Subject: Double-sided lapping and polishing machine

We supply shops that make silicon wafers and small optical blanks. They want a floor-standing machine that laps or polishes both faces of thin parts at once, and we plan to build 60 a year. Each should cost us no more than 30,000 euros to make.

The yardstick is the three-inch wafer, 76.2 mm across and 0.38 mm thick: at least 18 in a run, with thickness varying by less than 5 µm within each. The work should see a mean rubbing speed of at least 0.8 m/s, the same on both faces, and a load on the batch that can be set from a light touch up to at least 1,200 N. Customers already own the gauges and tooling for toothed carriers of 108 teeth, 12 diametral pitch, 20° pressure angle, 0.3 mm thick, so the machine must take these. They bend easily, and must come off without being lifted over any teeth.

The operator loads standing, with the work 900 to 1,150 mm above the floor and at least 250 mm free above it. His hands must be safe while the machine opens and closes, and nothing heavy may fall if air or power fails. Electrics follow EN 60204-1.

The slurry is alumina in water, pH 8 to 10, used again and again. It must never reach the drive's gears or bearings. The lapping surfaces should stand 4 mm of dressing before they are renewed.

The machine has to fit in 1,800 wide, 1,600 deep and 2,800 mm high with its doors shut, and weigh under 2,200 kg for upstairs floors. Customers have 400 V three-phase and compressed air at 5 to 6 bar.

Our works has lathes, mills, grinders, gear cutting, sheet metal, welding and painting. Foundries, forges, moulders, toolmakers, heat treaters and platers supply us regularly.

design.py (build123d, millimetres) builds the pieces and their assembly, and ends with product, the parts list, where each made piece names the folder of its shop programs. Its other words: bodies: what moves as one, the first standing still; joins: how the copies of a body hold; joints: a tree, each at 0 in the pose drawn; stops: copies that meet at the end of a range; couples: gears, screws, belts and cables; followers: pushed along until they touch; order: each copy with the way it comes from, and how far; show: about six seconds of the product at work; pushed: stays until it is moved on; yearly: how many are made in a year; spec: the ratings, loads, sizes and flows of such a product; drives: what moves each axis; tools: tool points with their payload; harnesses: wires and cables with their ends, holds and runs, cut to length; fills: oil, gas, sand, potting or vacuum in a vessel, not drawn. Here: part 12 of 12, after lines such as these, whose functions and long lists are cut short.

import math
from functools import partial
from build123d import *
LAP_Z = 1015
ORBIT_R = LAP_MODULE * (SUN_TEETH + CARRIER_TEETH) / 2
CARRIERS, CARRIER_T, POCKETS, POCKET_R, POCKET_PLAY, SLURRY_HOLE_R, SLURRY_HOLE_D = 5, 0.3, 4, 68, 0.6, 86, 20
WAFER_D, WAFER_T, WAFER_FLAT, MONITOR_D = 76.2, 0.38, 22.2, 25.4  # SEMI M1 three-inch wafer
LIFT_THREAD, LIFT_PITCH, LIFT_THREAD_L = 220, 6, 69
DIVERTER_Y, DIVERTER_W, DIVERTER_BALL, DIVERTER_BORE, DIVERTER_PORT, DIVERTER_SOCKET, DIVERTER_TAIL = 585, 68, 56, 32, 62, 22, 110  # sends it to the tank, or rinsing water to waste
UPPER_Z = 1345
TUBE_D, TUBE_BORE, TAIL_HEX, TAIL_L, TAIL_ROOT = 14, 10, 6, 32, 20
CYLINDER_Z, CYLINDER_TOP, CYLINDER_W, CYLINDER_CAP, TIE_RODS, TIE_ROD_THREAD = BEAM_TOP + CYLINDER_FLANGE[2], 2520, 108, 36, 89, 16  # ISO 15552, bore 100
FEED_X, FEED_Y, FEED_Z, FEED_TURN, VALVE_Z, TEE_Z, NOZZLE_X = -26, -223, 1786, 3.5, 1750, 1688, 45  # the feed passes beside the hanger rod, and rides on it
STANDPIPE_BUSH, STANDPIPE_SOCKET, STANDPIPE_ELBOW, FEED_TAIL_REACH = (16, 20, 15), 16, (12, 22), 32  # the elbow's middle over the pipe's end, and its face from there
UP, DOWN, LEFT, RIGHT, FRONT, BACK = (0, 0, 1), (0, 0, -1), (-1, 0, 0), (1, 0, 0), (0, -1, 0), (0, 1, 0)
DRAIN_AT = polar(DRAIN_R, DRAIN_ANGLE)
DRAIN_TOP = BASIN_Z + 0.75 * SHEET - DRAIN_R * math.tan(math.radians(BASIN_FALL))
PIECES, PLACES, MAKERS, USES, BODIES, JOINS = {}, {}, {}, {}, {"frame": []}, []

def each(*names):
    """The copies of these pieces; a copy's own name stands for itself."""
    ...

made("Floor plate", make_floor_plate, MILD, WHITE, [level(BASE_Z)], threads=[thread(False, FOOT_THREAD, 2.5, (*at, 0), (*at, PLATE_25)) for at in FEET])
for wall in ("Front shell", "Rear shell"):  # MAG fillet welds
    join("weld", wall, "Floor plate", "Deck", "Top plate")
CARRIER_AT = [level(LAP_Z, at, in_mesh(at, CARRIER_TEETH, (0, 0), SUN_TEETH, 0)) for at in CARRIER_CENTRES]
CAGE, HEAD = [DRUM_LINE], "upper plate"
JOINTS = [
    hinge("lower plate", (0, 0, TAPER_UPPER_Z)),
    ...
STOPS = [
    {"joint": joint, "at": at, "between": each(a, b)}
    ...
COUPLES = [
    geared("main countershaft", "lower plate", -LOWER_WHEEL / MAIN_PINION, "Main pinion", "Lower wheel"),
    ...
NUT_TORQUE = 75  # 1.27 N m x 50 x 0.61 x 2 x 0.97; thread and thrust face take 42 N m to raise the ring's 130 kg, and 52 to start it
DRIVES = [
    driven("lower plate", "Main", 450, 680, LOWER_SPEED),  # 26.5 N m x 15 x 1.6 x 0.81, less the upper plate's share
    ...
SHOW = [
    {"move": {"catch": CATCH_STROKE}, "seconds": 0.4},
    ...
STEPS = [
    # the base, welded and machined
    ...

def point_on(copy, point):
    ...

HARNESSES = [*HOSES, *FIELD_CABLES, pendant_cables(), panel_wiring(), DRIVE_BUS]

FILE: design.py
product = {
    "name": "Double-sided lapping and polishing machine, 9B",
    "yearly": 60,
    "pieces": PIECES,
    "bodies": BODIES,
    "joins": JOINS,
    "joints": JOINTS,
    "stops": STOPS,
    "couples": COUPLES,
    "followers": [{"joint": HEAD, "between": ["Latch-1", "Drum-1"], "pushed": True}],  # once the plate is down, the drum's slots take its latches round
    "drives": DRIVES,
    "tools": [
        {"on": "Lower plate-1", "at": [ORBIT_R, 0, LAP_Z], "payload_kg": 150},  # the work with the full lapping load
        {"on": "Upper plate-1", "at": [0, 0, UPPER_Z], "payload_kg": 10},  # pad, slurry and work that clings
    ],
    "fills": [{"in": "Tank trough-1", "of": "water", "litres": 8}],  # slurry: water with alumina and rust inhibitor
    "order": sum(STEPS, []),
    "harnesses": HARNESSES,
    "show": SHOW,
    "spec": {
        "grams": 1900000,
        "size": [1590, 1400, CYLINDER_TOP],  # 1100 deep without the slurry tank
        "volts": 400,
        "watts": 7500,
        "rpm": 60,
        "bar": 6,
        "wafer": WAFER_D,
        "range_c": [20, 35],
        "meets": ["alumina slurry in water, pH 8 to 10"],
        "wetted": each("Tank trough", "Tank end", "Stirring pipe", "Standpipe", "Feed block", "Feed pipe", "Slurry trough", "Upper plate", "Lower plate", "Carrier", "Sun gear", "Ring gear", "Plate support", "Ring bowl",
                       "Basin floor", "Basin outer wall", "Basin inner wall", "Drain pipe", "Outlet pipe"),
        "work": [{"drive": "lift nut", "by": "motor", "out": "ring lift", "travel": LIFT_PITCH, "newtons": 1600, "rated": 1000 * NUT_TORQUE}],  # in one turn
        "loads": [{"on": "Lower plate-1", "newtons": 1500, "way": list(DOWN), "at": [ORBIT_R, 0, LAP_Z]}],  # the upper plate and its cage, let down with no pull of the cylinder
        "flows": [
            {"of": "slurry", "bar": 0.5, "in": point_on("Feed tail-1", (TAIL_ROOT + TAIL_L - 2, 0, FEED_TAIL_REACH)), "out": point_on("Feed nozzle-1", (26, 0, NOZZLE_X - 26)), "open": {"feed valve": 90}, "shut": {"feed valve": 0}, "bore": 6},
            *({"of": liquid, "bar": 0.05, "in": [*DRAIN_AT, DRAIN_TOP - 5], "out": point_on("Diverter valve-1", mouth), "open": {"diverter": turn}, "shut": {"diverter": 90 - turn}, "bore": 25}
              for liquid, mouth, turn in (("slurry", (0, 0, 3 - DIVERTER_PORT), 0), ("water", (0, DIVERTER_TAIL - 3, 0), 90))),
        ],
        "mates": [["Carrier-1", "wafer pocket 76.2", list((CARRIER_AT[0] * Pos(POCKET_R, 0, CARRIER_T)).position), list(UP)]],
    },
}
